We are a start-up that builds small robots for adult hobbyists. Our next model is a radio-controlled toy, a single-motor tracked bulldozer with a robot figure at the controls, and we want the first units in users' hands this season.

1. Volume is 20 a year. It is a cheap product, and there is no money for tooling.
2. It has one drive motor. The user must be able to drive straight ahead and turn on the spot to face any direction. It needs no reverse travel and no blade.
3. It must obey the hand transmitter that we already buy: 27.145 MHz, TX-2 code.
4. It runs at 4.5 V on household cells, for at least 2 hours of driving per set. The user changes them with one screwdriver.
5. It drives at 0.08 m/s or more on a level floor.
6. It climbs a 10 degree ramp without tipping over.
7. It is used on hard floors and thin rugs. Anything up to 2.5 mm high must pass under it between the tracks.
8. Complete, it is at most 135 mm long, 100 mm wide and 190 mm high, and weighs at most 450 g.
9. The figure's eyes light up when the model is on. Its hat lifts off by hand, but stays on when the model is turned upside down.
10. Driving against a wall for 20 s with the button held must do no harm. A short circuit in the wiring must be cut off.
11. It is used indoors, dry, at up to 35 °C.
12. The maker is a small prototype workshop with printers, a laser cutter, a lathe, a mill and an electronics bench. Outside suppliers do sheet metal, moulding, casting, powder printing and circuit boards, and catalogue parts come by post.

The designer's answer:

**What one motor has to move**

1. *Loads.* I estimate the mass at 340 g, so the weight is 3.3 N. A 10 degree ramp asks for 3.3 × sin 10° = 0.57 N. Rolling the two tracks takes about 0.5 N, an estimate. In a spin the tracks scrub sideways. With 42.5 mm on the floor and a friction of 1, that resists with 3.3 × 42.5 / 4 = 35 N mm. The tracks are 70 mm apart, so each must push with 0.5 N.

2. *Motor.* I take a TT gear motor, 1:48, with a shaft on both sides. At 4.5 V it gives 145 rpm free, 20 N mm running and 60 N mm stalled. A 15-tooth pinion drives a 25-tooth gear on each drive wheel. One turn of a wheel moves 12 links of 8.5 mm, an effective radius of 16.2 mm. A spin then needs (1.0 + 0.5) N × 16.2 × 15/25 = 15 N mm at the shaft before gear losses. The O-ring in the left train adds 4 × 15/12 = 5, at worst 10. That makes 20 to 25, up to a quarter above the running torque but far below the stall, which is acceptable for a short spin. Free speed is 145 × 15/25 × 102 mm / 60 = 0.148 m/s.

**Steering by polarity**

3. *Principle.* A one-way clutch in one track would let that track stand while the other reverses. The model would then pivot about a track and not on the spot. A shifted gearbox needs a second actuator. Instead, the right track always follows the motor, and the left track always runs forward. One polarity drives ahead and the other spins the model to the right.

4. *The left train.* A 12-tooth idler rides on an arm that swings about the pinion's hub. Running ahead, it drives the wheel gear. When the motor reverses, it swings 48.7 degrees into a 30-tooth reversing gear, which is always in mesh with the wheel gear. The extra mesh cancels the reversal, and the speed ratio stays 15:25. Tooth forces hold the arm on its stop either way.

5. *No double mesh.* The idler must leave one gear before it meets the other. With full 1 mm tips it would touch both for about 1 degree. With tips of 0.8 mm on the idler and 0.9 mm on the reversing gear, it is free for 2.4 degrees. These three gears have pointed teeth, so that tips slide past each other.

6. *What moves the arm.* A silicone O-ring, squeezed from 1.9 to 1.6 mm, presses a PTFE washer on the idler. The drag makes the arm follow the pinion. I estimate 4 N mm, and 0.8 to 8 with 0.2 mm of error. The arm's load, about 1.5 g at 13.5 mm, needs 0.2 N mm. A shoulder screw driven home sets the squeeze, so nobody has to adjust it.

7. *Pawl.* While the right track pushes back, a grippy floor could roll the left track back and keep the idler in mesh. A pawl lying on the reversing gear stops that.

8. *Tooth strength.* If one track takes the whole stall, a tooth sees 60 / 7.5 = 8 N. At the floating idler's root, 1.25 mm thick and 5.7 mm wide, that is 8 × 2.05 × 6 / (5.7 × 1.25²) = 11 MPa. Solid PLA breaks at about 50 MPa, so it carries this even if the sharp root doubles it.

**Fitting motor and cells between the tracks**

9. *Cells.* Three AA cells give 4.5 V. Their holder is 58 × 48 × 17 mm. Laid flat, it would need a body at least 51.2 mm wide, tracks set further apart and a wide tray above the front axle. On edge it fits into the same narrow spine that carries the axles, and stands under the bonnet.

10. *Motor upright.* Laid in line with the holder, the motor would use 72 + 58 = 130 of the 135 mm before any walls. Upright, its top hides inside the hollow driver.

11. *Spine.* One PLA print, 22 mm wide at the gears, holds motor, cells, switch and all axles but the floating idler's. The axles are M3 screws in drilled 2.5 mm pilots, and the wheels run on them in 3.1 mm bores. Ball bearings would add cost for shafts that turn at under 200 rpm. The most loaded screw, at a drive wheel, sees 6.2 N × 21.3 mm + 8 N × 3.3 mm = 158 N mm. On a 2.4 mm core that is about 117 MPa, against about 800 for a case-hardened screw. The PLA round its thread sees about 8 of its 50 MPa.

**Tracks that stay short enough**

12. Each track is 23 hinged links. Hinges printed with their pins in place need about 0.3 mm of play each, or 7 mm over the loop. I have the loop sintered in PA12 with plain 1.8 mm holes, and pin it with 1.75 mm filament. Play is then 23 × 0.05 = 1.2 mm. Lugs run in twelve grooves on each wheel, and a glued ring closes the grooves.

**Body, driver and hat**

13. The body is a 1.6 mm PLA shell that drops over the chassis. It rests on the spine's rear lip and on the front axle bosses, and two screws hold it at the rear. The hat is held by two pairs of 6 × 1.5 mm magnets, each behind 0.6 mm of print, so that they pull on the print and not on their glue.

**Radio and wiring**

14. The receiver is a small FR4 board on foam tape behind the motor. It is to carry a 27 MHz detector, an RX-2 decoder and a four-transistor motor bridge, which aren't in the model yet. A self-resetting fuse, which holds 0.5 A and trips at 1 A, is soldered to the cell holder's plus rivet, ahead of every lead. On the receiver board it would leave the leads from the cells to the board unprotected. The motor pair runs up the left side and the eye pair up the right, under one cable tie. The aerial loops into the spine's channel. The cell leads have slack to lift the holder out.

**Making 20 a year**

- Spine, gears, wheels, body, trim and driver: PLA filament prints. No mould pays at this volume. Pinions, idlers and the reversing gear are printed solid in fine layers, and the bores that run on screws are drilled.
- Tracks: PA12 powder, bought as loops. Thin sprues hold the links in line until they are pinned.
- Lamp frame: bare copper wire, cut, bent and soldered.
- Bought: gear motor, cell holder, fuse, switch, screws, O-ring, washer, magnets, LEDs.

**Assembly and service**

- Fit slider, switch and knob in the spine, then lower the motor in and bolt it.
- Screw on reversing gear, pawl and fixed idler. Build up the arm with its idler and fit it, then push on the pinions and drive their end screws.
- Fit the wheels, slide the pinned tracks on sideways and glue on the guide rings.
- Solder the fuse to the cell holder's plus rivet. Add cells, receiver, leads and cable tie.
- Glue up body and driver, screw on the driver's arms, lower the body and drive its two screws. Push the lamps into the eyes through the open crown, then set the hat on.
- To change cells: hat off, lamps out, two screws out, body off, holder lifted out of its bay.

**Check against the brief**

1. Volume: met without tooling. Cost: not costed. First units this season: not shown, as the receiver's circuit is still to be designed.
2. Straight ahead and turning on the spot: met by the gearing, but it only spins to the right. Changeover is to be tested. With a track off the floor, tooth tips may butt at some positions; the opposite command frees them, and grease helps. If that isn't enough, the tips must be sharper.
3. Transmitter: to be tested. The detector circuit is untried.
4. 4.5 V and one screwdriver: met, though the lamps must be unplugged by hand. Running time: about 2 Ah / 0.4 A = 5 h, to be tested.
5. Speed: not shown yet. With 4.5 V at the motor it is 0.148 × (1 − 20/60) = 0.10 m/s even at full running torque. The fuse takes up to 0.4 A × 1.2 ohm = 0.5 V of that, which leaves 0.148 × (4.0/4.5 − 20/60) = 0.082 m/s at that torque. The bridge's voltage drop and worn cells lower this further, to be tested. On the level, at up to 15 N mm, the bridge must leave the motor 4.5 × (0.08/0.148 + 15/60) = 3.6 V.
6. Ramp: thrust is (20 − 5) × 25/15 / 16.2 = 1.5 N at running torque, against 1.1 N needed. With the O-ring at its tightest, the climb takes 1.1 × 16.2 × 15/25 + 10 = 21 N mm, just above the running torque and far below the stall. Tipping is estimated at 18 degrees. Both to be tested, with grip.
7. Clearance: missed under the switch knob, 3.2 − 0.2 − 0.6 = 2.4 mm, as the slider can drop 0.2 and the axle 0.6 when a link lies flat under the wheel. The knob must be thinner. Elsewhere met, 4.4 mm.
8. Size: met, 118 × 89.5 × 166 mm. Mass: 340 g estimated, to be weighed.
9. Eyes: met, (4.5 − 2) / 150 = 17 mA each. Hat: about 4 N of hold against at most 0.4 N of weight, estimated, to be tested.
10. Stall: 4.5 V × 0.75 A × 20 s = 68 J warms the 7.5 g rotor by about 20 K on average. The windings get hotter, and are to be tested. The bridge's transistors carry the same current and are to be tested. The fuse does not surely trip at 0.8 A, eyes included, so a longer stall lasts as long as the button is held. Short circuit: the fuse sits on the cell holder's plus rivet, so a short between any two leads, those from the cells to the board included, runs through it. With about 0.2 ohm in each cell and up to 1.2 ohm in the fuse, shorted cell leads draw 4.5 / (0.6 + 1.2) = 2.5 A, and the fuse trips at 1 A. To be tested, with the cell, motor and eye leads shorted in turn. A tripped fuse gets hotter than PLA stands. It hangs 2 mm clear of the spine, and whether that is enough is to be tested too. The cell holder is only 0.8 mm from it, and both cell leads pass it at about 1 mm. Whether the holder and the leads' insulation stand the heat is to be tested as well. If not, the fuse must hang further off.
11. Indoors at 35 °C: not shown. PLA softens at about 55 °C, so the heat round the motor must be measured. So must the spin's 0.4 A, as the warm fuse holds only about 0.43 A. PLA would soften in a hot car.

design.py (build123d, millimetres) builds the pieces and their assembly, and ends with product, the parts list, where each made piece names the folder of its shop programs. Its other words: bodies: what moves as one, the first standing still; joins: how the copies of a body hold; joints: a tree, each at 0 in the pose drawn; loose: taken away before the rest moves; stops: copies that meet at the end of a range; couples: gears, screws, belts and cables; followers: pushed along until they touch; rolls: how it runs on the floor; cables: drawn only; order: each copy with the way it comes from, and how far; show: about six seconds of the product at work; along: threaded on before the wire is fixed; beside: lies by the product; pushed: stays until it is moved on; in_place: wound, tied or threaded where it sits; yearly: how many are made in a year; spec: the ratings, loads, sizes and flows of such a product; drives: what moves each axis. Part 1 of 3:

FILE: design.py
"""X runs across, y forward, z up; the origin is on the floor under the drive axle. Points in the side view are (y, z).
One gear motor drives both tracks. The right track reverses with it. On the left a floating idler changes over to a
reversing gear, so that this track always runs forward: one polarity drives straight on, the other spins on the spot.
A pawl holds the left track while the idler changes over. The hand transmitter, a bought 27.145 MHz TX-2 in a case of its own,
is left out; the receiver's coil is tuned to it."""
import math
from functools import cache

from build123d import *


def polar(r, angle, origin=(0, 0)):
    return origin[0] + r * math.cos(math.radians(angle)), origin[1] + r * math.sin(math.radians(angle))


def heading(a, b):
    return math.degrees(math.atan2(b[1] - a[1], b[0] - a[0]))


def corner_angle(a, b, opposite):
    return math.degrees(math.acos((a**2 + b**2 - opposite**2) / (2 * a * b)))


SIDES = (-1, 1)  # left, right
ON_BASE = (Align.CENTER, Align.CENTER, Align.MIN)
HANGING = (Align.CENTER, Align.CENTER, Align.MAX)

# Screws: M3 pan heads serve as axles. They form their own thread in the prints, and its grip keeps their end play set
M3, M3_PITCH, M3_PILOT, M3_RUN, M3_CLEAR = 3, 0.5, 2.5, 3.1, 3.4
M3_HEAD, M3_HEAD_H, HEAD_BORE = 5.6, 2.4, 6.6
NUT_FLATS, NUT_HEX, NUT_H, NUT_SUNK = 5.5, 2.4, 4, 1.6  # ISO 10511 M3 lock nut, in a six-sided pocket
DRIVE_SCREW, AXLE_SCREW, SCREW, SHORT_SCREW, MOTOR_BOLT, SLIDER_SCREW = 35, 30, 12, 10, 30, 6  # lengths
HUB_SCREW_D, HUB_SCREW_L, HUB_SCREW_HEAD, HUB_SCREW_PITCH = 2.2, 6.5, 3.8, 0.8  # ISO 7050 ST2.2
END_PLAY, GLUE_GAP, LEAD_IN = 0.3, 0.1, 0.4
PUSH_FIT, SLIDE_FIT = 0.2, 0.4  # on the diameter, in a print

# The floating idler runs on the plain 3 mm shank of a shoulder screw, which is driven home on the arm and so sets the O-ring's squeeze.
# The ring, of 50 Shore A, is a spring and stands still: it presses a PTFE washer on the idler, and the idler on the screw's head.
# A squeeze of 0.3 +-0.2 gives 1 to 10 N and a drag of 0.8 to 8 N mm, 4 as drawn; the arm's weight asks for 0.2.
SHANK_L, SHANK_HEAD, SHANK_HEAD_H, M2, M2_PITCH, M2_PILOT, M2_L = 6, 5, 2, 2, 0.4, 1.6, 4
O_RING_BORE, O_RING_CORD, O_RING_SQUEEZED = 2.8, 1.9, 1.6
WASHER_BORE, WASHER_D, WASHER_T = 3.2, 7, 0.5

# Tracks
LINK_PITCH, LINK_T, TRACK_W, TRACK_X = 8.5, 4.4, 19.5, 35
KNUCKLE_W, HINGE_GAP = 4.5, 0.5
HINGE_PIN, HINGE_BORE = 1.75, 1.8  # a length of filament, glued in the outermost knuckle and free in the others
SPRUE_ROOT, SPRUE_NECK = 0.8, 0.3  # holds each link in line until it is pinned, and snaps at 4 N mm
LUG_L, LUG_W, LUG_H, LUG_TIP, LUG_SIDE = 3, 8, 1.4, 0.6, 0.3  # drive and guide lugs, low enough to swing into their pockets
POCKET_MOUTH, POCKET_FOOT = 4.6, 2.2
POCKETS, GROUND_LINKS, WHEELBASE = 12, 5, 46
POCKET_PITCH = LINK_PITCH + 0.1  # longer than a taut link, so that each lug enters unloaded
PIN_R = POCKET_PITCH / 2 / math.sin(math.pi / POCKETS)
LINK_TURN = 2 * math.degrees(math.asin(LINK_PITCH / 2 / PIN_R))
AXLE_Z = PIN_R + LINK_T / 2
RUN_SHORT = (WHEELBASE - GROUND_LINKS * LINK_PITCH) / 2
FIRST_PIN = corner_angle(math.hypot(RUN_SHORT, PIN_R), PIN_R, LINK_PITCH) + heading((0, 0), (-RUN_SHORT, -PIN_R))

# Wheels
WHEEL_R = PIN_R * math.cos(math.radians(LINK_TURN / 2)) - LINK_T / 2 - 0.05
WHEEL_IN, WHEEL_OUT, AXLE_SEAT = 24.9, 43.5, 41
RING_X, SPIGOT = TRACK_X + LUG_W / 2 + LUG_SIDE, 12  # guide ring
DRUM_R = 12.3

# Gears
MODULE, PRESSURE_ANGLE, BACKLASH = 1, 20, 0.35
PINION_TEETH, IDLER_TEETH, TRACK_TEETH = 15, 12, 25
REVERSE_TEETH = 30
IDLER_TIP, REVERSE_TIP = 0.8, 0.9  # short tips: the idler is out of one gear before it meets the other
POINT_H, POINT_LAND = 0.5, 0.2  # the gears that change over have pointed teeth, which slide past each other
GEAR_X, GEAR_W, TOOTH_BEVEL = 14, 6, 1.4
PINION_X, HUB_D, HUB_L = GEAR_X + 0.2, 9, 3
IDLER_RECESS, RECESS_D, REVERSE_RECESS = 2.1, 7, 0.6  # for the screw heads
ARM_R = MODULE * (PINION_TEETH + IDLER_TEETH) / 2
SHAFT_UP = ARM_R + MODULE * (IDLER_TEETH + TRACK_TEETH) / 2
REVERSE_R = ARM_R + MODULE * (IDLER_TEETH + REVERSE_TEETH) / 2
SWING = corner_angle(SHAFT_UP, REVERSE_R, MODULE * (REVERSE_TEETH + TRACK_TEETH) / 2)
ARM_RING, ARM_W, ARM_T = 16, 7.2, 2.6  # it stands 0.4 clear of the spine
ARM_BOSS, BOSS_IN = 5.8, 1.7  # toward the gearbox: two diameters of thread for its screw
ARM_DODGE = 0.15  # its bore lies off centre: the idler can drop only 0.05 outward, but dodge a tooth by 0.35 inward
PAWL, PAWL_X, PAWL_W, PAWL_HUB, PAWL_L, PAWL_HEEL = (47, 30), 14.5, 3.5, 6.4, 9, 6  # it stops the gear with a gap toward the idler
PAWL_TURN, PAWL_LIFT, HEEL_TURN = 152.5, 23, 200  # as it lies on the gear, and up to where its heel meets the front axle's boss

# The axes in the side view
SHAFT_Z = AXLE_Z + SHAFT_UP
DRIVE, FRONT, SHAFT = (0, AXLE_Z), (WHEELBASE, AXLE_Z), (0, SHAFT_Z)
IDLER = polar(ARM_R, -90, SHAFT)
REVERSE = polar(REVERSE_R, SWING - 90, SHAFT)

# TT gear motor; heights are from its output shaft
BOX_T, BOX_W, BOX_BELOW, BOX_ABOVE, BOX_WALL, BOX_CORNER, BOX_SEAM = 18.8, 22.5, 11.3, 26.3, 1.2, 5, 2
SHAFT_D, SHAFT_FLAT, SHAFT_L, SHAFT_PILOT = 5.4, 3.7, 36.8, 1.8
BOLT_Y, BOLT_UP, LUG_DOWN = 8.75, 20.5, 14.3
NECK_T, NECK_TOP, HOOK_UP = 17.4, 37.3, 34
CAN_D, CAN_T, CAN_WALL, CAN_TOP, CAP_TOP, BOSS_D, BOSS_TOP = 20.2, 15.2, 0.5, 45.7, 51.8, 9, 53.6
SLIT_X, SLIT_W, CAP_MARK, CAP_MARK_TURN, CAP_VENT_X = 1.7, 1, 3.4, 238, 3.1
STRAP_W, STRAP_T, STRAP_END = 8, 0.8, 28.5
TAB_Y, TAB_UP, TAB_OUT = 5.3, 48.5, 1.6
FINE_MODULE, FINE_BACKLASH, PIN_D, LAY_UP = 0.5, 0.1, 2, 11  # the train inside
STAGES = ((8, 24), (9, 35), (14, 30), (15, 29))  # teeth, driver and driven: 48.3 to 1
ROTOR_FOOT, ROTOR_TOP, ARMATURE_D = 16, 54.7, 12.4
CASE_SCREW_Y, CASE_SCREW_UP = 5, 23.5
TIE_W, TIE_T, TIE_UP, TIE_TILT, TIE_X = 2.5, 1, 30.5, 11, 10

# Spine
SPINE_W, CHANNEL_W, BELLY_Z, FLOOR_Z = 22, 16.6, 5, 8
TAIL_Y, LIP_T, LIP_Z, LIP_HOLE_X, LIP_HOLE_Z = -22, 4, 14.3, 7, 11.3
TOWER_Y, TOWER_W, TOWER_Z, FLARE_Z, WINDOW_Z = 13.5, 26.8, 77, 61, 42
SHAFT_SLOT, HAUNCH = 6.4, 4.5  # the haunches shorten the bridge over the channel
PAD_X, DRIVE_PAD, GEAR_PAD, AXLE_BOSS, INNER_BOSS, INNER_BOSS_X = GEAR_X - END_PLAY, 17, 8, 12, 7, 5.8
LIP_BOSS_L, LIP_BOSS_W, BOX_PLAY = 4, 6, 0.15
STOP_L, STOP_LOW, STOP_TOP = 4.4, 35, 42.5
TRAY_Z, TRAY_WALL, RIB = 34, 2, 2
BOLT = (BOLT_Y, SHAFT_Z + BOLT_UP)

# Cells, on edge under the bonnet
HOLDER_L, HOLDER_H, HOLDER_T, HOLDER_WALL, HOLDER_PLAY, HOLDER_X, HOLDER_Y = 58, 48, 17, 1.5, 0.25, 1.2, 50.5
CELL_D, CELL_L, CELL_PITCH, CELL_LIP, STUD_H = 14.3, 50.3, 15.2, 0.3, 0.7
RIVET_D, RIVET_HEAD, CELL_LINK_T = 2, 0.4, 0.3
CELL_LINKS = [(1, -1), (-1, 1)]  # end and height: in series, from plus at the lower rear to minus at the upper front
SPRING_L = HOLDER_L - 2 * HOLDER_WALL - CELL_L - STUD_H

# Self-resetting fuse on the holder's plus rivet; its legs are measured from the middle of its body
FUSE_D, FUSE_T, FUSE_GAP, FUSE_PITCH, FUSE_LEG, FUSE_LEG_W, FUSE_FOOT = 7.9, 3.1, 0.8, 5.1, 8.5, 0.5, 3
FUSE_ASIDE = 1  # its foot lies off the rivet's middle, so that its body, hot when tripped, stands 2 clear of the spine
PROW_Y = HOLDER_Y + HOLDER_L / 2 + HOLDER_PLAY + TRAY_WALL

# Power switch and its slider
SLIDER_W, SLIDER_T, SLIDER_TIP, SLIDER_SCREW_Y, SLIDER_SLOT_END, SLIDER_PLAY = 7.4, 2.6, -15, -8.5, 2, 0.4
SLIDER_TRAVEL, FORK_PLAY = 2.2, 0.6  # the post stops the slider 0.2 before the switch's own end, and its detent does the rest
POST_D, POST_TOP = 4.4, FLOOR_Z + SLIDER_T + SLIDER_PLAY  # the screw seats on it and leaves the slider free
THUMB_Y, THUMB, KNOB_W, KNOB_L, KNOB_T = 6, 4, 10, 8, 1.6  # reached from below
KNOB_Z = BELLY_Z - SLIDER_PLAY / 2 - KNOB_T
SLIDER_Z = FLOOR_Z + SLIDER_PLAY / 2
SWITCH_L, SWITCH_W, SWITCH_H, SWITCH_LEVER, SWITCH_TRAVEL = 8.6, 4.4, 4.5, 4, 2
SWITCH_X, SWITCH_Y, SWITCH_Z = 4.7, 14.5, FLOOR_Z + 1
LEVER_W, LEVER_T, SWITCH_PIN = 2, 1.5, 3.2

# Receiver; its points are (x, z) from the middle of the board
BOARD_Z, BOARD_T, TAPE_T = 48, 0.8, 2
BOARD_OUTLINE = [(-9.5, -11), (4.6, -11), (5.1, -7.4), (8.7, -4.9), (12.2, 1.4), (12.2, 4.5), (9.4, 10.9), (-6.6, 10.9), (-6.6, 9.4), (-9.5, 5.2)]
BOARD_NOTCH, BOARD_NOTCH_D = (-6.9, 8.4), 2.2
TAPE_W, TAPE_H, TAPE_UP = 9, 11, 1.5
PADS = {"motor a": (-3.6, 9.2), "motor b": (0, 9.2), "plus": (-3.4, -9.4), "minus": (-1.2, -9.4), "lamp minus": (1, -9.4), "lamp plus": (3.2, -9.4)}
AERIAL_PAD = (-8.3, -9.4)
COIL_AT, COIL_D, COIL_H, COIL_BASE, COIL_TUBE, COIL_PINS = (-4.8, -7.2), 5.4, 5.6, 3.8, 3.4, 3
WIRE_D, AERIAL_D = 1.1, 0.8

# Eye lamps on their wire frame
EYE_X, LED_D, LED_FLANGE, LED_L, LED_LEG, LED_LEG_W, LED_LEG_PITCH = 13, 5, 5.8, 8.6, 4, 0.5, 2.54
LAMPS_AT, LAMPS_TILT = (-22.5, -1, 127.3), 40
RESISTOR_L, RESISTOR_D, RESISTOR_X, BARE_WIRE = 6.5, 2.4, 5.5, 0.6
BRIDGE_RISE, BRIDGE_BEND, BRIDGE_END = 3, 1.2, 3.5
SLEEVE_FROM, SLEEVE_L, SLEEVE_D, SLEEVE_LEAN = 4.2, 19, 5, 7
FOLD_FROM, FOLD_L, FOLD_D, FOLD_OUT = 5.5, 8.5, 2, 2.6
STEM_IN, STEM_PITCH, ANODE_STEM, CATHODE_STEM = 6, 3 * BARE_WIRE, 9.2, 15.4

# Body, in the place where it is fitted
BODY_W, WALL, REAR_Y, NOSE_Y, DECK_Z = 48, 1.6, -30, 84, 61
BONNET_Y, BONNET_Z, BONNET_R, BONNET_CROWN, NOSE_R, BONNET_EDGE = 21.3, 73.2, 400, 92, 10, 7
DRIVE_ARCH, CHEEK_X = 29, 15.4
PANEL_Z, PANEL_Y, PANEL_LEAN, PANEL_T = 39, 19.8, 7.5, 1
HATCH_X, HATCH_Y, COAMING, COAMING_H = 17.2, 14.3, 1.2, 2  # opening for the motor
PINION_ROOM = (21, 7)  # the deck is open over the pinions, under the driver
LEDGE_X, LEDGE_L, LEDGE_H = 9, 2.2, 2  # two ledges stand on the spine's lip, and the front arches on the axle bosses
KEEPERS, KEEPER_W, KEEPER_GAP = (32, 70), 14, 0.2  # ribs under the bonnet that keep the cell holder down
LEAD_NOTCH = (-CHEEK_X, 3)  # from x to x: the deck comes down past the motor leads where they round the tower's corner
RELIEF, RELIEF_Y, RELIEF_Z = 0.5, (-6, 31), 47  # in the left wall, beside the heads of the gear screws
BODY_SEAT = TAIL_Y - 4.5  # under the heads of its two screws
SEAT = 0.4  # depth of the seats that locate the trim
SIDE_GRILLE = [(44.3, 30), (72.2, 30), (76, 63.5), (44, 57.4)]
GRILLE_R, GRILLE_T, GRILLE_RIM, SLAT_PITCH, SLAT_GAP, SLAT_H = 5, 1.6, 1.6, 2.8, 1.4, 0.8
GRILLE_SEAT, GRILLE_PAD = 1.2, 0.8  # the side grilles are let in to clear the tracks, and the wall is thicker behind them
FRONT_GRILLE_W, FRONT_GRILLE_H, FRONT_GRILLE_Z = 30, 28, 27
HEADLAMP_D, HEADLAMP_H, HEADLAMP_X, HEADLAMP_Z = 12, 3.6, 11, 51
STACK_X, STACK_Y, STACK_D, STACK_PEG, STACK_H, STACK_BELL, STACK_MOUTH = 10, 59.2, 8, 6.5, 18.5, 12.7, 9
PEG_L, STACK_BOSS = 5, 12
STACK_FOOT, STACK_FOOT_H = 14, 1.6
STAND_Y, STAND_L, STAND_W, STAND_GAP, BAR_UP, BAR_AHEAD, BAR_D, COLLAR_D = 36, 23, 33, 16, 9.4, 2, 9, 11.6
BODY_AT, BODY_TURN = (-118.5, 87.6), -79
BODY_SCREWS_AT = [(-104, 128), (-96, 130)]

# Driver
TORSO, TORSO_R, TORSO_W, TORSO_EDGE, BELT_X = (-3.5, 72), 24.5, 44, 3, 17.5
SHOULDER, SHOULDER_R, SHOULDER_X = (-5, 77.5), 10, 25.3
ELBOW, ELBOW_R, FOREARM_R, HAND, HAND_R, WRIST_R = (9.5, -14), 10, 6, (41, -0.8), 7, 4.2  # from the shoulder
LIMB_T, LIMB_EDGE, LIMB_SEAT = 8, 2, 4
HEAD_TILT, HEAD_UP, NECK_W, NECK_L, NECK_IN = 8, 23, 33, 32.6, 3
HEAD_W, HEAD_L, HEAD_H, HEAD_R, HEAD_AHEAD, HEAD_WALL, HEAD_ROOF = 44, 54, 53, 17, 2.3, 1.6, 3
JAW_UP, JAW_SLOPE, JAW_PROUD, CHIN_R = 14.4, 11, 0.3, 7
EYE_UP, EYE_D, EYE_PROUD, EYE_CORNER, NOSE_UP, NOSE_TOP, NOSE_BALL = 36, 10, 2.4, 7, 20.5, 31, 3.8
SOCKET_Y, SOCKET_D, SOCKET_BORE, CRUSH_BORE, CRUSH_RIB, CRUSH_L = 23, 8.4, 5.3, 4.8, 1.2, 4  # three ribs grip each lamp
MAGNET_D, MAGNET_H, MAGNET_X, CROWN_RIM = 6, 1.5, 17, 4
MAGNET_SKIN = 0.6  # the magnets are slid in behind it, and pull against it and not on their glue
MAGNET_SLOT = MAGNET_H + 0.3  # a sliding fit under its bridged roof
HAT_H, HAT_EDGE, BRIM, BRIM_T, PEAK, CREST_W = 16, 14, 2.5, 3.2, 6, 8
HAT_SOCKET, HAT_WELL_W, HAT_WELL_H = 2, 10, 4  # the brim comes down round the head; the magnets go in by the well


def block(x0, x1, y0, y1, z0, z1, mode=Mode.ADD):
    with Locations(((x0 + x1) / 2, (y0 + y1) / 2, (z0 + z1) / 2)):
        Box(abs(x1 - x0), abs(y1 - y0), abs(z1 - z0), mode=mode)


def rod(d, x0, x1, at, mode=Mode.ADD):
    """A boss or a hole across the vehicle."""
    with Locations(((x0 + x1) / 2, *at)):
        Cylinder(d / 2, abs(x1 - x0), rotation=(0, 90, 0), mode=mode)


def across(x, at, side=1, turn=0):
    """The place of a piece whose own z points out to one side, its own x at an angle in the side view."""
    return Plane((x, *at), x_dir=(0, *polar(1, turn)), z_dir=(side, 0, 0)).location


def meshed(turn, teeth, at, other_teeth, other_at):
    """The angle at which a second gear stands in mesh with the first."""
    way = heading(at, other_at)
    return way + 180 + 180 / other_teeth - (turn - way) * teeth / other_teeth


# ---------------------------------------------------------------- spine


def make_spine():
    side, inner, pocket = SPINE_W / 2, CHANNEL_W / 2, HOLDER_T / 2 + HOLDER_PLAY
    bay = HOLDER_Y - HOLDER_L / 2 - HOLDER_PLAY
    room_x, room_y = BOX_T / 2 + BOX_PLAY, BOX_W / 2 + BOX_PLAY
    box_floor = SHAFT_Z - BOX_BELOW - GLUE_GAP
    with BuildPart() as spine:
        with BuildSketch(Plane.YZ):
            Polygon((TAIL_Y, BELLY_Z), (PROW_Y, BELLY_Z), (PROW_Y, TRAY_Z), (bay + RIB, TRAY_Z), (TOWER_Y, FLARE_Z), (TOWER_Y, TOWER_Z),
                    (-TOWER_Y, TOWER_Z), (-TOWER_Y, WINDOW_Z), (TAIL_Y + LIP_T, LIP_Z), (TAIL_Y, LIP_Z), align=None)
        extrude(amount=side, both=True)
        with BuildSketch(Plane.XZ):  # the tower widens round the motor bolt
            flare = [(side, FLARE_Z), (TOWER_W / 2, FLARE_Z + TOWER_W / 2 - side), (TOWER_W / 2, TOWER_Z)]
            Polygon(*flare, *[(-x, z) for x, z in reversed(flare)], align=None)
        extrude(amount=TOWER_Y, both=True)
        chamfer(spine.faces().sort_by(Axis.Z)[-1].edges() + spine.faces().sort_by(Axis.Y)[0].edges(), LEAD_IN)

        # wiring channel, gearbox pocket and cell bay
        with BuildSketch(Plane.XZ.offset(-TAIL_Y - LIP_T)) as window:
            with Locations((0, FLOOR_Z)):
                Rectangle(CHANNEL_W, WINDOW_Z - FLOOR_Z, align=(Align.CENTER, Align.MIN))
            chamfer(window.vertices().group_by(Axis.Y)[-1], HAUNCH)
        extrude(amount=TAIL_Y + LIP_T - TOWER_Y, mode=Mode.SUBTRACT)
        for y0, y1 in ((-room_y, room_y), (TOWER_Y, bay - RIB)):
            block(-inner, inner, y0, y1, FLOOR_Z, TOWER_Z, Mode.SUBTRACT)
        block(-room_x, room_x, -room_y, room_y, box_floor, TOWER_Z, Mode.SUBTRACT)
        with BuildSketch(Plane.XY.offset(TOWER_Z)):
            Rectangle(2 * (room_x + LEAD_IN), 2 * (room_y + LEAD_IN))
        extrude(amount=-LEAD_IN, taper=45, mode=Mode.SUBTRACT)
        block(side, side + HOLDER_X, bay + RIB, PROW_Y, BELLY_Z, TRAY_Z)
        block(HOLDER_X - pocket, HOLDER_X + pocket, bay, PROW_Y - TRAY_WALL, FLOOR_Z, TOWER_Z, Mode.SUBTRACT)
        block(RIB - inner, inner - RIB, bay - RIB, bay, FLOOR_Z, TOWER_Z, Mode.SUBTRACT)
        with BuildSketch(Plane.YZ):  # the output shaft comes down this slot
            with Locations((0, TOWER_Z)):
                SlotCenterToCenter(2 * (TOWER_Z - SHAFT_Z), SHAFT_SLOT, rotation=90)
        extrude(amount=TOWER_W, both=True, mode=Mode.SUBTRACT)

        # pads and bosses for the axles
        for s in SIDES:
            rod(DRIVE_PAD, s * side, s * PAD_X, DRIVE)
            block(s * INNER_BOSS_X, s * inner, -INNER_BOSS / 2, INNER_BOSS / 2, FLOOR_Z, AXLE_Z + INNER_BOSS / 2)
            block(s * (LIP_HOLE_X - LIP_BOSS_W / 2), s * inner, TAIL_Y + LIP_T, TAIL_Y + LIP_T + LIP_BOSS_L, FLOOR_Z, LIP_Z)
            rod(AXLE_BOSS, s * side, s * (WHEEL_IN - END_PLAY), FRONT)
            block(s * side, s * BODY_W / 2, WHEELBASE - AXLE_BOSS / 2, WHEELBASE + AXLE_BOSS / 2, BELLY_Z, AXLE_Z)
        rod(GEAR_PAD, side, PAD_X, IDLER)
        block(INNER_BOSS_X, inner, -INNER_BOSS / 2, INNER_BOSS / 2, IDLER[1] - INNER_BOSS / 2, box_floor)
        with BuildSketch(Plane.XZ):  # a corbel carries this boss
            Polygon(*[(x, IDLER[1] - INNER_BOSS / 2 - drop) for x, drop in ((INNER_BOSS_X, 0), (inner, inner - INNER_BOSS_X), (inner, 0))], align=None)
        extrude(amount=INNER_BOSS / 2, both=True)
        rod(MODULE * (REVERSE_TEETH + 2 * REVERSE_TIP) + 4 * END_PLAY, -PAD_X, -GEAR_X - GEAR_W - END_PLAY, REVERSE, Mode.SUBTRACT)
        rod(GEAR_PAD, -side, -PAD_X, REVERSE)
        rod(INNER_BOSS, -side, END_PLAY - PAWL_X, PAWL)
        block(-side, END_PLAY - PAWL_X, PAWL[0] - INNER_BOSS / 2, PAWL[0] + INNER_BOSS / 2, AXLE_Z, PAWL[1])

        # the swing arm's two stops, and the slot for its boss
        with BuildSketch(Plane.XZ.offset(ARM_W / 2)):
            Polygon((-side, STOP_TOP), (-PAD_X, STOP_TOP), (-PAD_X, STOP_LOW), (-side, STOP_LOW - PAD_X + side), align=None)
        extrude(amount=STOP_L)
        flank = polar(ARM_W / 2, SWING, SHAFT)
        near, far = polar(ARM_RING / 2, SWING - 90, flank), polar(ARM_R, SWING - 90, flank)
        with BuildSketch(Plane.YZ.offset(-side)):
            Polygon(near, far, (TOWER_Y, far[1] + 1), (TOWER_Y, SHAFT_Z), (near[0] + 1, SHAFT_Z), align=None)
        extrude(amount=side - PAD_X)
        with BuildSketch(Plane.YZ.offset(-side)):
            with BuildLine():
                path = CenterArc(SHAFT, ARM_R, -90, SWING, mode=Mode.PRIVATE)
            SlotArc(path, ARM_BOSS + 2 * LEAD_IN)
        extrude(amount=side - inner, mode=Mode.SUBTRACT)

        # screw holes
        rod(M3_PILOT, -PAD_X, PAD_X, DRIVE, Mode.SUBTRACT)
        rod(M3_PILOT, -WHEEL_IN, WHEEL_IN, FRONT, Mode.SUBTRACT)
        rod(M3_PILOT, INNER_BOSS_X, PAD_X, IDLER, Mode.SUBTRACT)
        rod(M3_PILOT, HOLDER_X - pocket, -PAD_X, REVERSE, Mode.SUBTRACT)
        rod(M3_PILOT, HOLDER_X - pocket, -PAWL_X, PAWL, Mode.SUBTRACT)
        rod(M3_CLEAR, -TOWER_W, TOWER_W, BOLT, Mode.SUBTRACT)
        with BuildSketch(Plane.YZ.offset(TOWER_W / 2)):
            with Locations(BOLT):
                RegularPolygon((NUT_FLATS + PUSH_FIT) / 2, 6, major_radius=False)
        extrude(amount=-NUT_SUNK, mode=Mode.SUBTRACT)
        with Locations(*[Plane((s * LIP_HOLE_X, TAIL_Y, LIP_HOLE_Z), z_dir=(0, -1, 0)) for s in SIDES]):
            CounterSinkHole(M3_PILOT / 2, M3_PILOT / 2 + 0.9, LIP_T + LIP_BOSS_L, 90)
        with Locations((0, SLIDER_SCREW_Y, POST_TOP)):
            Cylinder(POST_D / 2, POST_TOP - FLOOR_Z, align=HANGING)
            Cylinder(M3_PILOT / 2, POST_TOP, align=HANGING, mode=Mode.SUBTRACT)

        # slot for the slider's thumb tab, and the switch's seat
        slot = (THUMB + SLIDER_PLAY) / 2
        block(-slot, slot, SLIDER_SCREW_Y + 4, THUMB_Y + slot, BELLY_Z, FLOOR_Z, Mode.SUBTRACT)
        half = SWITCH_L / 2 + GLUE_GAP
        block(SWITCH_X - SWITCH_H - GLUE_GAP, SWITCH_X + GLUE_GAP, SWITCH_Y - half, SWITCH_Y + half, SWITCH_Z - SWITCH_W / 2, FLOOR_Z, Mode.SUBTRACT)
    return spine.part


def make_slider():
    """Works the power switch from under the floor. Its origin is on its underside, below the drive axle."""
    half, face = SLIDER_W / 2, SWITCH_X - SWITCH_H - END_PLAY
    lever, neck = SWITCH_Y + SLIDER_TRAVEL / 2, SWITCH_Y - SWITCH_L / 2 - 1
    back = face - SWITCH_LEVER - 2.5
    with BuildPart() as slider:
        with BuildSketch():
            Polygon((-2.2, SLIDER_TIP), (2.2, SLIDER_TIP), (half, SLIDER_TIP + 5), (half, neck), (face, neck), (face, lever + 3.2),
                    (back, lever + 3.2), (back, neck + 1), (-half, neck - 2), (-half, SLIDER_TIP + 5), align=None)
            with Locations((0, (SLIDER_SCREW_Y + SLIDER_SLOT_END) / 2)):
                SlotCenterToCenter(SLIDER_SLOT_END - SLIDER_SCREW_Y, M3_CLEAR, rotation=90, mode=Mode.SUBTRACT)
            with Locations((0, SLIDER_SCREW_Y + SLIDER_TRAVEL / 2)):
                SlotOverall(SLIDER_TRAVEL + POST_D, POST_D + END_PLAY, rotation=90, mode=Mode.SUBTRACT)
            with Locations((face, lever)):  # fork round the switch's lever
                Rectangle(2 * SWITCH_LEVER, LEVER_W + FORK_PLAY, mode=Mode.SUBTRACT)
        extrude(amount=SLIDER_T)
        with Locations((0, THUMB_Y, 0)):
            Box(THUMB, THUMB, SLIDER_Z - KNOB_Z, align=HANGING)
        chamfer(slider.faces().sort_by(Axis.Z)[0].edges(), LEAD_IN)
    return slider.part


def make_slider_knob():
    """Glued on the slider's tab under the belly, which takes the thumb's push, so that the fork stays on the switch."""
    with BuildPart() as knob:
        with BuildSketch():
            RectangleRounded(KNOB_W, KNOB_L, 2)
            Rectangle(THUMB + PUSH_FIT, THUMB + PUSH_FIT, mode=Mode.SUBTRACT)
        extrude(amount=KNOB_T)
        chamfer(knob.faces().sort_by(Axis.Z)[0].outer_wire().edges(), LEAD_IN)
    return knob.part


# ---------------------------------------------------------------- gears


def gear_outline(teeth, module=MODULE, backlash=BACKLASH, addendum=1, pointed=False):
    """Involute teeth, the first of them on +x."""
    pitch = module * teeth / 2
    base, root, tip = pitch * math.cos(math.radians(PRESSURE_ANGLE)), pitch - 1.25 * module, pitch + addendum * module
    foot, knee = max(base, root + 0.1 * module), tip - POINT_H * pointed

    def involute(r):
        angle = math.acos(min(base / r, 1))
        return math.tan(angle) - angle

    def half(r):
        return math.degrees((math.pi * module - backlash) / (4 * pitch) + involute(pitch) - involute(r))

    land = math.degrees(POINT_LAND / 2 / tip) if pointed else half(tip)
    with BuildSketch() as outline:
        with BuildLine():
            for k in range(teeth):
                a, b = 360 * k / teeth, 360 * (k + 1) / teeth
                for way in SIDES:
                    Line(polar(root, a + way * half(foot)), polar(foot, a + way * half(foot)))
                    ThreePointArc(*[polar(r, a + way * half(r)) for r in (foot, pitch, knee)])
                    if pointed:
                        Line(polar(knee, a + way * half(knee)), polar(tip, a + way * land))
                ThreePointArc(polar(tip, a - land), polar(tip, a), polar(tip, a + land))
                ThreePointArc(polar(root, a + half(foot)), polar(root, (a + b) / 2), polar(root, b - half(foot)))
        make_face()
    return outline.sketch


def gear_blank(teeth, drum=0, addendum=1, pointed=False):
    """A gear on z = 0 with both ends of its teeth bevelled; on a drive wheel they run on, cut down, along the drum."""
    tip = MODULE * (teeth / 2 + addendum)
    over = 0.1
    rim = [(tip - TOOTH_BEVEL, 0), (tip + over, TOOTH_BEVEL + over), (tip + over, GEAR_W - TOOTH_BEVEL - over)]
    rim += [(DRUM_R, GEAR_W - TOOTH_BEVEL + tip - DRUM_R), (DRUM_R, GEAR_W + drum)] if drum else [(tip - TOOTH_BEVEL, GEAR_W)]
    with BuildPart() as blank:
        extrude(gear_outline(teeth, addendum=addendum, pointed=pointed), amount=GEAR_W + drum)
        with BuildSketch(Plane.XZ):
            Polygon((0, 0), *rim, (0, GEAR_W + drum), align=None)
        revolve(axis=Axis.Z, mode=Mode.INTERSECT)
    return blank.part


def make_pinion():
    floor = SHAFT_L / 2 - PINION_X
    with BuildPart() as pinion:
        add(gear_blank(PINION_TEETH))
        Cylinder(HUB_D / 2, HUB_L, align=HANGING)
        with BuildSketch(Plane.XY.offset(floor)):  # fits the TT shaft: 5.4, two flats 3.7 apart
            Circle((SHAFT_D + PUSH_FIT) / 2)
            Rectangle(SHAFT_FLAT + PUSH_FIT, HUB_D, mode=Mode.INTERSECT)
        extrude(amount=-floor - HUB_L, mode=Mode.SUBTRACT)
        chamfer(pinion.faces().sort_by(Axis.Z)[0].edges(), END_PLAY)
        with Locations((0, 0, GEAR_W)):
            CounterSinkHole(HUB_SCREW_D / 2 + 0.1, HUB_SCREW_HEAD / 2, GEAR_W - floor, 90)
    return pinion.part


def loose_gear(teeth, addendum, recess, pointed=False):
    with BuildPart() as gear:
        add(gear_blank(teeth, addendum=addendum, pointed=pointed))
        with Locations((0, 0, GEAR_W)):
            CounterBoreHole(M3_RUN / 2, RECESS_D / 2, recess)
    return gear.part


def make_idler():
    return loose_gear(IDLER_TEETH, IDLER_TIP, IDLER_RECESS)


def make_floating_idler():
    """Its inner face stands clear of the arm, which lies below z = 0."""
    with BuildPart() as gear:
        add(gear_blank(IDLER_TEETH, addendum=IDLER_TIP, pointed=True))
        split(bisect_by=Plane.XY.offset(END_PLAY))
        Cylinder((WASHER_D + SLIDE_FIT) / 2, O_RING_SQUEEZED + WASHER_T, align=ON_BASE, mode=Mode.SUBTRACT)  # for O-ring and washer
        Hole(M3_RUN / 2)
    return gear.part


def make_reversing_gear():
    return loose_gear(REVERSE_TEETH, REVERSE_TIP, REVERSE_RECESS, pointed=True)


def make_swing_arm():
    """Swings on the left pinion's hub, which rubs at 0.07 m/s under 0.1 MPa; the idler's screw and O-ring bear on its face z = 0."""
    with BuildPart() as arm:
        with BuildSketch():
            Circle(ARM_RING / 2)
            with Locations((ARM_R / 2, 0)):
                SlotCenterToCenter(ARM_R, ARM_W)
            with Locations((ARM_DODGE, 0)):
                Circle((HUB_D + SLIDE_FIT) / 2, mode=Mode.SUBTRACT)
        extrude(amount=-ARM_T)
        chamfer(arm.faces().sort_by(Axis.Z)[-1].inner_wires().edges(), END_PLAY)
        with Locations((ARM_R, 0, 0)):
            Cylinder(ARM_BOSS / 2, ARM_T + BOSS_IN, align=HANGING)
            Hole(M2_PILOT / 2)
    return arm.part


def make_pawl():
    """Lies on the reversing gear by its own weight, so that the floor can't roll the left track back and keep the idler in mesh."""
    hub = PAWL_HUB / 2
    with BuildPart() as pawl:
        with BuildSketch() as outline:
            Circle(hub)
            Polygon((0, 0), (PAWL_L, 0), (PAWL_L - 1, hub), (0, hub), align=None)
            fillet(outline.vertices().sort_by(Axis.X)[-1], END_PLAY)
            add(tapered_bar((0, 0), hub - 1, polar(PAWL_HEEL - 1, HEEL_TURN), 1))
        extrude(amount=PAWL_W)
        Hole(M3_RUN / 2)
    return pawl.part


# ---------------------------------------------------------------- wheels and tracks


def sprocket(cone):
    """A wheel with its inner face on z = 0. Its grooves are open outward, so that the track slides on."""
    seat, end = RING_X - WHEEL_IN, WHEEL_OUT - WHEEL_IN
    groove = LUG_W + 2 * LUG_SIDE
    with BuildPart() as wheel:
        with BuildSketch(Plane.XZ):
            Polygon((0, 0), (WHEEL_R - cone, 0), (WHEEL_R, cone), (WHEEL_R, seat - LEAD_IN), (WHEEL_R - LEAD_IN, seat), (SPIGOT / 2, seat),
                    (SPIGOT / 2, end - LEAD_IN), (SPIGOT / 2 - LEAD_IN, end), (0, end), align=None)
        revolve(axis=Axis.Z)
        with BuildSketch(Plane.XY.offset(seat)):
            with PolarLocations(WHEEL_R, POCKETS):
                mouth, foot, depth = POCKET_MOUTH / 2, POCKET_FOOT / 2, LUG_H + END_PLAY
                Polygon((0, -mouth), (0, mouth), (-depth, foot), (-depth, -foot), align=None)
        extrude(amount=-groove, mode=Mode.SUBTRACT)
        with Locations((0, 0, end)):
            CounterBoreHole(M3_RUN / 2, HEAD_BORE / 2, WHEEL_OUT - AXLE_SEAT + END_PLAY)
    return wheel.part


def make_front_wheel():
    return sprocket(LEAD_IN)


def make_drive_wheel():
    """Its bore runs under both the gear and the track."""
    root = MODULE * (TRACK_TEETH / 2 - 1.25)
    with BuildPart() as wheel:
        add(gear_blank(TRACK_TEETH, drum=WHEEL_IN - GEAR_X - GEAR_W + 2, pointed=True))
        Hole(M3_RUN / 2)
        with Locations((0, 0, WHEEL_IN - GEAR_X)):
            add(sprocket(WHEEL_R - root + 0.1))
        Cone(M3_RUN / 2 + LEAD_IN, M3_RUN / 2, LEAD_IN, align=ON_BASE, mode=Mode.SUBTRACT)
    return wheel.part


def make_guide_ring():
    """Closes a wheel's grooves and keeps the track on."""
    with BuildPart() as ring:
        Cylinder(WHEEL_R, WHEEL_OUT - RING_X, align=ON_BASE)
        Hole((SPIGOT + PUSH_FIT) / 2)
        chamfer(ring.edges().filter_by(GeomType.CIRCLE), LEAD_IN)
    return ring.part


def track_link():
    """Three knuckles at -x, two knuckles at +x; the tread faces -y."""
    notch, end = LINK_T + 2 * HINGE_GAP, LINK_PITCH / 2
    with BuildPart() as link:
        with BuildSketch():
            SlotCenterToCenter(LINK_PITCH, LINK_T)
        extrude(amount=TRACK_W / 2, both=True)
        with Locations(*[(-end, 0, k * KNUCKLE_W) for k in (-1, 1)], *[(end, 0, k * KNUCKLE_W) for k in (-2, 0, 2)]):
            Box(notch, LINK_T, KNUCKLE_W + HINGE_GAP, mode=Mode.SUBTRACT)
        with Locations(*[(s * end, 0, TRACK_W / 2) for s in SIDES]):
            Hole(HINGE_BORE / 2)
        with Locations(Plane((end - notch / 2, 0, 0), z_dir=(1, 0, 0))):
            Cone(SPRUE_ROOT / 2, SPRUE_NECK / 2, HINGE_GAP + 0.02, align=ON_BASE)
        with BuildSketch(Plane.XZ.offset(-LINK_T / 2)):
            Rectangle(LUG_L, LUG_W)
        with BuildSketch(Plane.XZ.offset(-LINK_T / 2 - LUG_H)):
            Rectangle(LUG_TIP, LUG_W - 2 * LEAD_IN)
        loft()
    return link.part


def hinge_points():
    """The hinges round one loop, from its middle: along the floor, round a wheel, and back through the sagging top run."""
    half = [((k + 0.5) * LINK_PITCH, -PIN_R) for k in range(GROUND_LINKS // 2 + 1)]
    half += [polar(PIN_R, FIRST_PIN + k * LINK_TURN, (WHEELBASE / 2, 0)) for k in range(POCKETS // 2 + 1)]
    sag = math.degrees(math.sqrt((2 - half[-1][0] / LINK_PITCH) / 5))
    half.append(polar(LINK_PITCH, 180 + 3 * sag, half[-1]))
    return half + [polar(LINK_PITCH, 180 + sag, half[-1])] + [(-x, y) for x, y in reversed(half)]


def make_track():
    """23 links, printed as a loop and 0.5 apart but for their sprues, which are snapped once the hinges are drilled and pinned."""
    # Nylon powder and loose pins: pins printed in place fuse, or need a gap that leaves the loop 7 too long
    points, link = hinge_points(), track_link()
    with BuildPart() as track:
        with Locations(*[Location(((a[0] + b[0]) / 2, (a[1] + b[1]) / 2, 0), heading(a, b)) for a, b in zip(points, points[1:] + points[:1])]):
            add(link)
    return track.part


def make_track_pin():
    with BuildPart() as pin:
        Cylinder(HINGE_PIN / 2, TRACK_W)
        chamfer(pin.faces().sort_by(Axis.Z)[0].edges(), END_PLAY)
    return pin.part


# ---------------------------------------------------------------- the bought gear motor, about its output shaft


def flat_sided(d, flats):
    with BuildSketch() as section:
        Circle(d / 2)
        Rectangle(flats, d + 1, mode=Mode.INTERSECT)
    return section.sketch


def gearbox_shell():
    half, inner = BOX_T / 2, BOX_T / 2 - BOX_WALL
    with BuildPart() as case:
        for inset, mode in ((0, Mode.ADD), (BOX_WALL, Mode.SUBTRACT)):
            with BuildSketch(Plane.YZ) as outline:
                with Locations((0, (BOX_ABOVE - BOX_BELOW) / 2)):
                    Rectangle(BOX_W - 2 * inset, BOX_ABOVE + BOX_BELOW - 2 * inset)
                fillet(outline.vertices().group_by(Axis.Y)[0], BOX_CORNER - inset)
            extrude(amount=half - inset, both=True, mode=mode)
        extrude(Plane.XY.offset(BOX_ABOVE) * flat_sided(BOX_W, NECK_T), amount=NECK_TOP - BOX_ABOVE)
        extrude(Plane.XY.offset(BOX_ABOVE) * flat_sided(CAN_D, CAN_T), amount=NECK_TOP - BOX_ABOVE, mode=Mode.SUBTRACT)
        block(-1.5, 1.5, -2.7, 2.7, -LUG_DOWN, -BOX_BELOW)  # end lug
        rod(5.4, -1.5, 1.5, (0, -LUG_DOWN))
        rod(M3, -half, half, (0, -LUG_DOWN), Mode.SUBTRACT)
        for s in SIDES:
            block(s * NECK_T / 2, s * (half + 1.6), -1.5, 1.5, HOOK_UP - 1, HOOK_UP + 1)  # hook for the strap
            rod(4.6, -inner, inner, (s * BOLT_Y, BOLT_UP))
            rod(M3 + 0.1, -half, half, (s * BOLT_Y, BOLT_UP), Mode.SUBTRACT)
            rod(4, -inner, inner, (s * CASE_SCREW_Y, CASE_SCREW_UP))
            rod(PIN_D, -inner + 2, half, (s * CASE_SCREW_Y, CASE_SCREW_UP), Mode.SUBTRACT)
            rod(3.6, half - 1.6, half, (s * CASE_SCREW_Y, CASE_SCREW_UP), Mode.SUBTRACT)
        rod(4, half, half + 2, (0, LAY_UP))  # locating peg
        rod(PIN_D, 0.4 - half, half - 0.4, (0, LAY_UP), Mode.SUBTRACT)
        rod(SHAFT_D + 0.2, -half, half, (0, 0), Mode.SUBTRACT)
        with Locations((0, 0, BOX_ABOVE)):
            Cylinder(2.7, 2 * BOX_WALL, mode=Mode.SUBTRACT)
    return case.part


def gearbox_half(mode):
    with BuildPart() as half:
        add(gearbox_shell())
        block(BOX_SEAM, BOX_T, -BOX_W, BOX_W, -BOX_ABOVE, BOX_ABOVE - BOX_WALL, mode)
    return half.part


def make_gearbox():
    return gearbox_half(Mode.SUBTRACT)


def make_gearbox_lid():
    return gearbox_half(Mode.INTERSECT)


def make_case_screw():
    with BuildPart() as screw:
        Cylinder(1.7, 1.4, align=ON_BASE)
        Cylinder(PIN_D / 2, 13, align=HANGING)
    return screw.part


def make_lay_pin():
    with BuildPart() as pin:
        Cylinder(PIN_D / 2, BOX_T - 0.8)
    return pin.part


def fine_gear(teeth, z0, z1):
    extrude(Plane.XY.offset(z0) * gear_outline(teeth, FINE_MODULE, FINE_BACKLASH), amount=z1 - z0)


def make_crown_gear():
    teeth, face = STAGES[0][1], -FINE_MODULE * STAGES[0][0] / 2
    pitch = FINE_MODULE * teeth / 2
    with BuildPart() as gear:
        fine_gear(STAGES[1][0], -8, -4.4)
        with Locations((0, 0, -4.4)):
            Cylinder(pitch + 0.5, 3.7 + face, align=ON_BASE)
            Cylinder(1.8, 7.2, align=ON_BASE)
        with BuildSketch(Plane.YZ.offset(pitch - 0.3)):
            Polygon((-0.45, face - 0.8), (0.45, face - 0.8), (0.15, face + 0.35), (-0.15, face + 0.35), align=None)
        tooth = extrude(amount=0.7, mode=Mode.PRIVATE)
        with PolarLocations(0, teeth):
            add(tooth)
        Hole(PIN_D / 2 + 0.05)
    return gear.part


def make_second_gear():
    with BuildPart() as gear:
        fine_gear(STAGES[1][1], -7.8, -5.6)
        fine_gear(STAGES[2][0], -5.6, 5)
        Hole(PIN_D / 2 + 0.05)
    return gear.part


def make_third_gear():
    with BuildPart() as gear:
        fine_gear(STAGES[2][1], 3, 4.8)
        fine_gear(STAGES[3][0], 4.8, 8)
        Hole(PIN_D / 2 + 0.05)
    return gear.part


def make_output_shaft():
    inner = BOX_T / 2 - BOX_WALL - 0.2
    with BuildPart() as shaft:
        Cylinder(PIN_D / 2, BOX_T)
        fine_gear(STAGES[3][1], 5.2, inner)
        for s in SIDES:
            with BuildSketch(Plane.XY.offset(s * inner)):
                Circle(SHAFT_D / 2)
            extrude(amount=s * 2)
            extrude(Plane.XY.offset(s * inner) * flat_sided(SHAFT_D, SHAFT_FLAT), amount=s * (SHAFT_L / 2 - inner))
            with Locations((0, 0, s * SHAFT_L / 2)):
                Cylinder(SHAFT_PILOT / 2, 14, mode=Mode.SUBTRACT)
    return shaft.part


def make_rotor():
    with BuildPart() as rotor:
        with Locations((0, 0, ROTOR_FOOT)):
            Cylinder(PIN_D / 2, ROTOR_TOP - ROTOR_FOOT, align=ON_BASE)
        fine_gear(STAGES[0][0], ROTOR_FOOT, ROTOR_FOOT + 4.5)
        with BuildSketch(Plane.XY.offset(BOX_ABOVE + 5)):  # three wound poles
            Circle(ARMATURE_D / 2)
            with PolarLocations(ARMATURE_D / 2, 3):
                Rectangle(7, 1.4, mode=Mode.SUBTRACT)
        extrude(amount=11)
        with Locations((0, 0, CAN_TOP)):  # commutator
            Cylinder(1.8, 4, align=ON_BASE)
    return rotor.part


def make_motor_can():
    with BuildPart() as can:
        extrude(Plane.XY.offset(BOX_ABOVE) * flat_sided(CAN_D, CAN_T), amount=CAN_TOP - BOX_ABOVE)
        extrude(Plane.XY.offset(BOX_ABOVE + CAN_WALL) * flat_sided(CAN_D - 2 * CAN_WALL, CAN_T - 2 * CAN_WALL), amount=CAN_TOP, mode=Mode.SUBTRACT)
        Hole(PIN_D / 2 + 0.05)
        with Locations(*[(x, s * CAN_D / 2, CAN_TOP) for s in SIDES for x in (-SLIT_X, SLIT_X)]):  # slits beside the crimp tabs
            Box(SLIT_W, 2, 3.6, mode=Mode.SUBTRACT)
    return can.part


def make_field_magnet():
    with BuildPart() as magnet:
        with BuildSketch(Plane.XY.offset(BOX_ABOVE + 4)):
            Circle(CAN_D / 2 - CAN_WALL)
            Circle(ARMATURE_D / 2 + 0.4, mode=Mode.SUBTRACT)
            with Locations((0, CAN_D / 2)):
                Rectangle(CAN_T - 3, CAN_D - 6, mode=Mode.INTERSECT)
        extrude(amount=12.5)
    return magnet.part


def make_end_cap():
    with BuildPart() as cap:
        extrude(Plane.XY.offset(CAN_TOP) * flat_sided(CAN_D, CAN_T), amount=CAP_TOP - CAN_TOP)
        fillet(cap.faces().sort_by(Axis.Z)[-1].edges(), 1.2)
        with Locations((0, 0, CAP_TOP)):
            Cylinder(BOSS_D / 2, BOSS_TOP - CAP_TOP, align=ON_BASE)
        fillet(cap.faces().sort_by(Axis.Z)[-1].edges(), 0.5)
        with Locations((0, 0, CAN_TOP)):  # room for the commutator and brushes
            Cylinder(5, 4.5, align=ON_BASE, mode=Mode.SUBTRACT)
        with Locations(*[(0, s * CAN_D / 2, CAN_TOP) for s in SIDES]):
            Box(2 * SLIT_X + SLIT_W, 2, CAP_TOP - CAN_TOP, align=ON_BASE, mode=Mode.SUBTRACT)
            with GridLocations(2 * SLIT_X, 0, 2, 1):  # two grooves, with a rib between them
                Box(SLIT_W, 3.4, CAP_TOP - CAN_TOP, align=ON_BASE, mode=Mode.SUBTRACT)
        with Locations(Plane((*polar(CAN_D / 2, CAP_MARK_TURN), TAB_UP), z_dir=(*polar(1, CAP_MARK_TURN), 0))):  # round mark
            Cylinder(CAP_MARK / 2, 0.8, mode=Mode.SUBTRACT)
        with Locations((0, 0, BOSS_TOP)), GridLocations(2 * CAP_VENT_X, 0, 2, 1):  # two slots in the boss
            Box(0.8, 2.6, 1.6, mode=Mode.SUBTRACT)
        for s in SIDES:
            block(-CAN_T / 2, 0, s * (TAB_Y - 0.2), s * (TAB_Y + 0.2), TAB_UP - 1, TAB_UP + 1, Mode.SUBTRACT)
        with Locations((0, 0, BOSS_TOP)):
            CounterBoreHole(PIN_D / 2 + 0.05, 2, 0.5)
    return cap.part


def make_motor_tab():
    """A brush's solder tab, from its tip."""
    with BuildPart() as tab:
        block(0, TAB_OUT + CAN_T / 2, -0.2, 0.2, -1, 1)
    return tab.part


def make_motor_strap():
    with BuildPart() as strap:
        with BuildSketch(Plane.XZ):
            for grow, mode in ((STRAP_T, Mode.ADD), (0, Mode.SUBTRACT)):
                with Locations((0, CAP_TOP / 2)):
                    RectangleRounded(NECK_T + 2 * grow, CAP_TOP + 2 * grow, 2 + grow, mode=mode)
            with Locations((0, 0)):
                Rectangle(BOX_W, 2 * STRAP_END, mode=Mode.SUBTRACT)
        extrude(amount=STRAP_W / 2, both=True)
        with BuildSketch(Plane.XY.offset(CAP_TOP)):
            add(flat_sided(17.5, NECK_T - 4))
        extrude(amount=STRAP_T)
        with Locations((0, 0, CAP_TOP)):
            Hole(BOSS_D / 2 + 0.8)
        block(-BOX_T, BOX_T, -1.6, 1.6, HOOK_UP - 1, HOOK_UP + 1.5, Mode.SUBTRACT)
    return strap.part


def make_cable_tie():
    """Round the gearbox neck, the strap and both pairs of leads."""
    with BuildPart() as tie:
        with BuildSketch():
            RectangleRounded(2 * (TIE_X + TIE_T), BOX_W + 2 * TIE_T, 5 + TIE_T)
            RectangleRounded(2 * TIE_X, BOX_W, 5, mode=Mode.SUBTRACT)
        extrude(amount=10, both=True)
        Box(40, 40, TIE_W, rotation=(TIE_TILT, 0, 0), mode=Mode.INTERSECT)
        with Locations(Rotation(TIE_TILT, 0, 0) * Pos(-TIE_X - 2, 4.4, 0.6)):
            Box(3.6, 4.6, 4.6)
    return tie.part

# ---------------------------------------------------------------- electrics


def make_cell_holder():
    """Open toward +x; the cells lie along y and snap in behind its lips."""
    with BuildPart() as holder:
        Box(HOLDER_T, HOLDER_L, HOLDER_H)
        fillet(holder.edges().filter_by(Axis.Y), 1.5)
        with BuildSketch(Plane.XZ):
            with GridLocations(0, CELL_PITCH, 1, 3):
                Circle((CELL_D + END_PLAY) / 2)
                Rectangle(HOLDER_T, CELL_D - 2 * CELL_LIP, align=(Align.MIN, Align.CENTER))
        extrude(amount=HOLDER_L / 2 - HOLDER_WALL, both=True, mode=Mode.SUBTRACT)
        with Locations(*[Plane((0, s * HOLDER_L / 2, k * CELL_PITCH), z_dir=(0, s, 0)) for s in SIDES for k in (-1, 0, 1)]):
            CounterBoreHole(RIVET_D / 2, RIVET_D, RIVET_HEAD, HOLDER_WALL)
        for end, k in CELL_LINKS:
            with BuildSketch(Plane((0, end * HOLDER_L / 2, k * CELL_PITCH / 2), x_dir=(0, 0, 1), z_dir=(0, end, 0))):
                SlotCenterToCenter(CELL_PITCH, 2 * RIVET_D)
            extrude(amount=-RIVET_HEAD - CELL_LINK_T, mode=Mode.SUBTRACT)
    return holder.part


def make_cell_link():
    """The holder's strip from one cell's spring to the next cell's stud, under their rivets' heads."""
    with BuildPart() as link:
        with BuildSketch(Plane.XY.offset(-RIVET_HEAD)):
            SlotCenterToCenter(CELL_PITCH, 2 * RIVET_D, rotation=90)
            with GridLocations(0, CELL_PITCH, 1, 2):
                Circle(RIVET_D / 2, mode=Mode.SUBTRACT)
        extrude(amount=-CELL_LINK_T)
    return link.part


def make_cell_stud():
    """A contact riveted through the holder's end wall, which lies below z = 0."""
    with BuildPart() as stud:
        Cylinder(3, STUD_H, align=ON_BASE)
        Cylinder(RIVET_D / 2, HOLDER_WALL, align=HANGING)
        with Locations((0, 0, -HOLDER_WALL)):
            Cylinder(RIVET_D, RIVET_HEAD, align=ON_BASE)
    return stud.part


def make_cell_spring():
    with BuildPart() as spring:
        Cone(3.4, 2.5, SPRING_L, align=ON_BASE)
        Cone(2.8, 1.9, SPRING_L, align=ON_BASE, mode=Mode.SUBTRACT)
        add(make_cell_stud())
    return spring.part


def make_cell():
    with BuildPart() as cell:
        Cylinder(CELL_D / 2, CELL_L - 1.2, align=ON_BASE)
        fillet(cell.edges().filter_by(GeomType.CIRCLE), 0.5)
        Cylinder(2.55, CELL_L, align=ON_BASE)
    return cell.part


def make_fuse():
    """One leg is bent to a foot that lies on the plus rivet, at z = 0; the plus lead starts at the end of the other."""
    half, middle, heel = FUSE_LEG_W / 2, FUSE_GAP + FUSE_T / 2, FUSE_FOOT - FUSE_LEG
    foot = FUSE_PITCH / 2
    with BuildPart() as fuse:
        with Locations((0, 0, FUSE_GAP)):
            Cylinder(FUSE_D / 2, FUSE_T, align=ON_BASE)
        block(-foot - half, half - foot, -FUSE_LEG, 0, middle - half, middle + half)
        block(foot - half, foot + half, heel - FUSE_LEG_W, 0, middle - half, middle + half)
        block(foot - half, foot + half, heel - FUSE_LEG_W, heel, 0, middle + half)
        block(foot - half, foot + half, -FUSE_LEG, heel, 0, FUSE_LEG_W)
    return fuse.part


def make_switch_body():
    with BuildPart() as body:
        Box(SWITCH_L, SWITCH_W, SWITCH_H, align=ON_BASE)
        with Locations((0, 0, SWITCH_H)):
            Box(LEVER_W + SWITCH_TRAVEL + 0.1, LEVER_T + 0.2, 2, mode=Mode.SUBTRACT)
        with GridLocations(SWITCH_TRAVEL, 0, 3, 1):
            Box(0.6, 0.4, SWITCH_PIN, align=HANGING)
    return body.part


def make_switch_lever():
    with BuildPart() as lever:
        block(-LEVER_W / 2, LEVER_W / 2, -LEVER_T / 2, LEVER_T / 2, SWITCH_H - 0.95, SWITCH_H + SWITCH_LEVER)
    return lever.part


def make_receiver():
    with BuildPart() as board:
        with BuildSketch():
            Polygon(*BOARD_OUTLINE, align=None)
            with Locations(BOARD_NOTCH):
                Circle(BOARD_NOTCH_D / 2, mode=Mode.SUBTRACT)
            with Locations(COIL_AT), GridLocations(COIL_PINS, 0, 2, 1):
                Circle(0.4, mode=Mode.SUBTRACT)
        extrude(amount=BOARD_T)
    return board.part


def make_tuning_coil():
    with BuildPart() as coil:
        with BuildSketch():
            Circle(COIL_D / 2)
            with Locations((0, COIL_D / 2)), GridLocations(1.8, 0, 2, 1):  # slots for the winding's ends
                Rectangle(0.5, 1.8, mode=Mode.SUBTRACT)
        extrude(amount=COIL_BASE)
        Cylinder(COIL_TUBE / 2, COIL_H, align=ON_BASE)
        with Locations((0, 0, COIL_H)):  # the slug sits down in the tube
            Hole(COIL_TUBE / 2 - 0.5, 2)
        with GridLocations(COIL_PINS, 0, 2, 1):
            Cylinder(0.35, BOARD_T + 0.8, align=HANGING)
    return coil.part


def make_foam_tape():
    with BuildPart() as tape:
        Box(TAPE_W, TAPE_H, TAPE_T, align=HANGING)
    return tape.part


def make_lamp():
    with BuildPart() as lamp:
        Cylinder(LED_D / 2, LED_L, align=ON_BASE)
        fillet(lamp.faces().sort_by(Axis.Z)[-1].edges(), LED_D / 2 - 0.05)
        Cylinder(LED_FLANGE / 2, 1, align=ON_BASE)
        with GridLocations(LED_LEG_PITCH, 0, 2, 1):
            Box(LED_LEG_W, LED_LEG_W, LED_LEG, align=HANGING)
    return lamp.part


def make_resistor():
    """Along z; one lead ends in the middle of the frame, the other under a lamp's leg."""
    with BuildPart() as resistor:
        with Locations((0, 0, RESISTOR_X)):
            Cylinder(RESISTOR_D / 2 - 0.2, RESISTOR_L - 2)
            with Locations(*[(0, 0, s * (RESISTOR_L - RESISTOR_D) / 2) for s in SIDES]):
                Sphere(RESISTOR_D / 2)
        Cylinder(BARE_WIRE / 2, EYE_X + 0.5, align=ON_BASE)
    return resistor.part


def bridge_path():
    return [(-EYE_X, 0, BRIDGE_END), (-EYE_X, 0, 0), (0, -BRIDGE_RISE, 0), (EYE_X, 0, 0), (EYE_X, 0, BRIDGE_END)]


def make_lamp_bridge():
    """Bare wire that joins the two cathodes; its ends lie along their legs."""
    with BuildPart() as bridge:
        with BuildLine() as path:
            FilletPolyline(*bridge_path(), radius=BRIDGE_BEND)
        with BuildSketch(Plane(path.wire() @ 0, z_dir=path.wire() % 0)):
            Circle(BARE_WIRE / 2)
        sweep()
    return bridge.part


def stem(length):
    """Bare wire from the frame into the sleeve, where the lead is soldered on."""
    with BuildPart() as wire:
        Cylinder(BARE_WIRE / 2, length, align=HANGING)
    return wire.part


def make_anode_stem():
    return stem(ANODE_STEM)


def make_cathode_stem():
    return stem(CATHODE_STEM)


def make_sleeve():
    with BuildPart() as sleeve:
        with BuildSketch(Plane.XZ):
            outer = [(1.7, 0), (1.8, 4.5), (SLEEVE_D / 2, 6), (SLEEVE_D / 2 + 0.2, 12), (SLEEVE_D / 2 - 0.3, SLEEVE_L)]
            Polygon((0, 0), *outer, (1.5, SLEEVE_L), (1.5, STEM_IN - 1), (0, STEM_IN - 1), align=None)
        revolve(axis=Axis.Z)
        with Locations((-FOLD_OUT, 0, FOLD_FROM)):  # the fold along its lower side
            Cylinder(FOLD_D / 2, FOLD_L, align=ON_BASE)
        with GridLocations(0, STEM_PITCH, 1, 2):
            Hole(BARE_WIRE / 2)
    return sleeve.part


# ---------------------------------------------------------------- body


def bonnet_top(y):
    return BONNET_Z - BONNET_R + math.sqrt(BONNET_R**2 - (BONNET_CROWN - y) ** 2)


STACK_Z = bonnet_top(STACK_Y) - SEAT
STAND = Location((0, STAND_Y, bonnet_top(STAND_Y) - SEAT), (math.degrees(math.asin((BONNET_CROWN - STAND_Y) / BONNET_R)), 0, 0))
HEAD = Location((0, *polar(HEAD_UP, 90 - HEAD_TILT, TORSO)), (-HEAD_TILT, 0, 0))


def on_nose(x, z):
    return Plane((x, NOSE_Y - SEAT, z), x_dir=(-1, 0, 0), z_dir=(0, 1, 0)).location


def bonnet(inset=0):
    rear, nose = BONNET_Y + inset, NOSE_Y - inset
    with BuildPart() as solid:
        with BuildSketch(Plane.YZ) as side:
            with BuildLine():
                top = ThreePointArc(*[(y, bonnet_top(y) - inset) for y in (rear, (rear + nose) / 2, nose)])
                Polyline(top @ 1, (nose, BELLY_Z), (rear, BELLY_Z), top @ 0)
            make_face()
            fillet(side.vertices().sort_by(Axis.Y)[-1], NOSE_R - inset)
        extrude(amount=BODY_W / 2 - inset, both=True)
        rims = [e for f in solid.faces().filter_by(Axis.X) for e in f.edges() if e.center().Y > rear + 1 and e.center().Z > BELLY_Z + 1]
        fillet(rims, BONNET_EDGE - inset)
    return solid.part
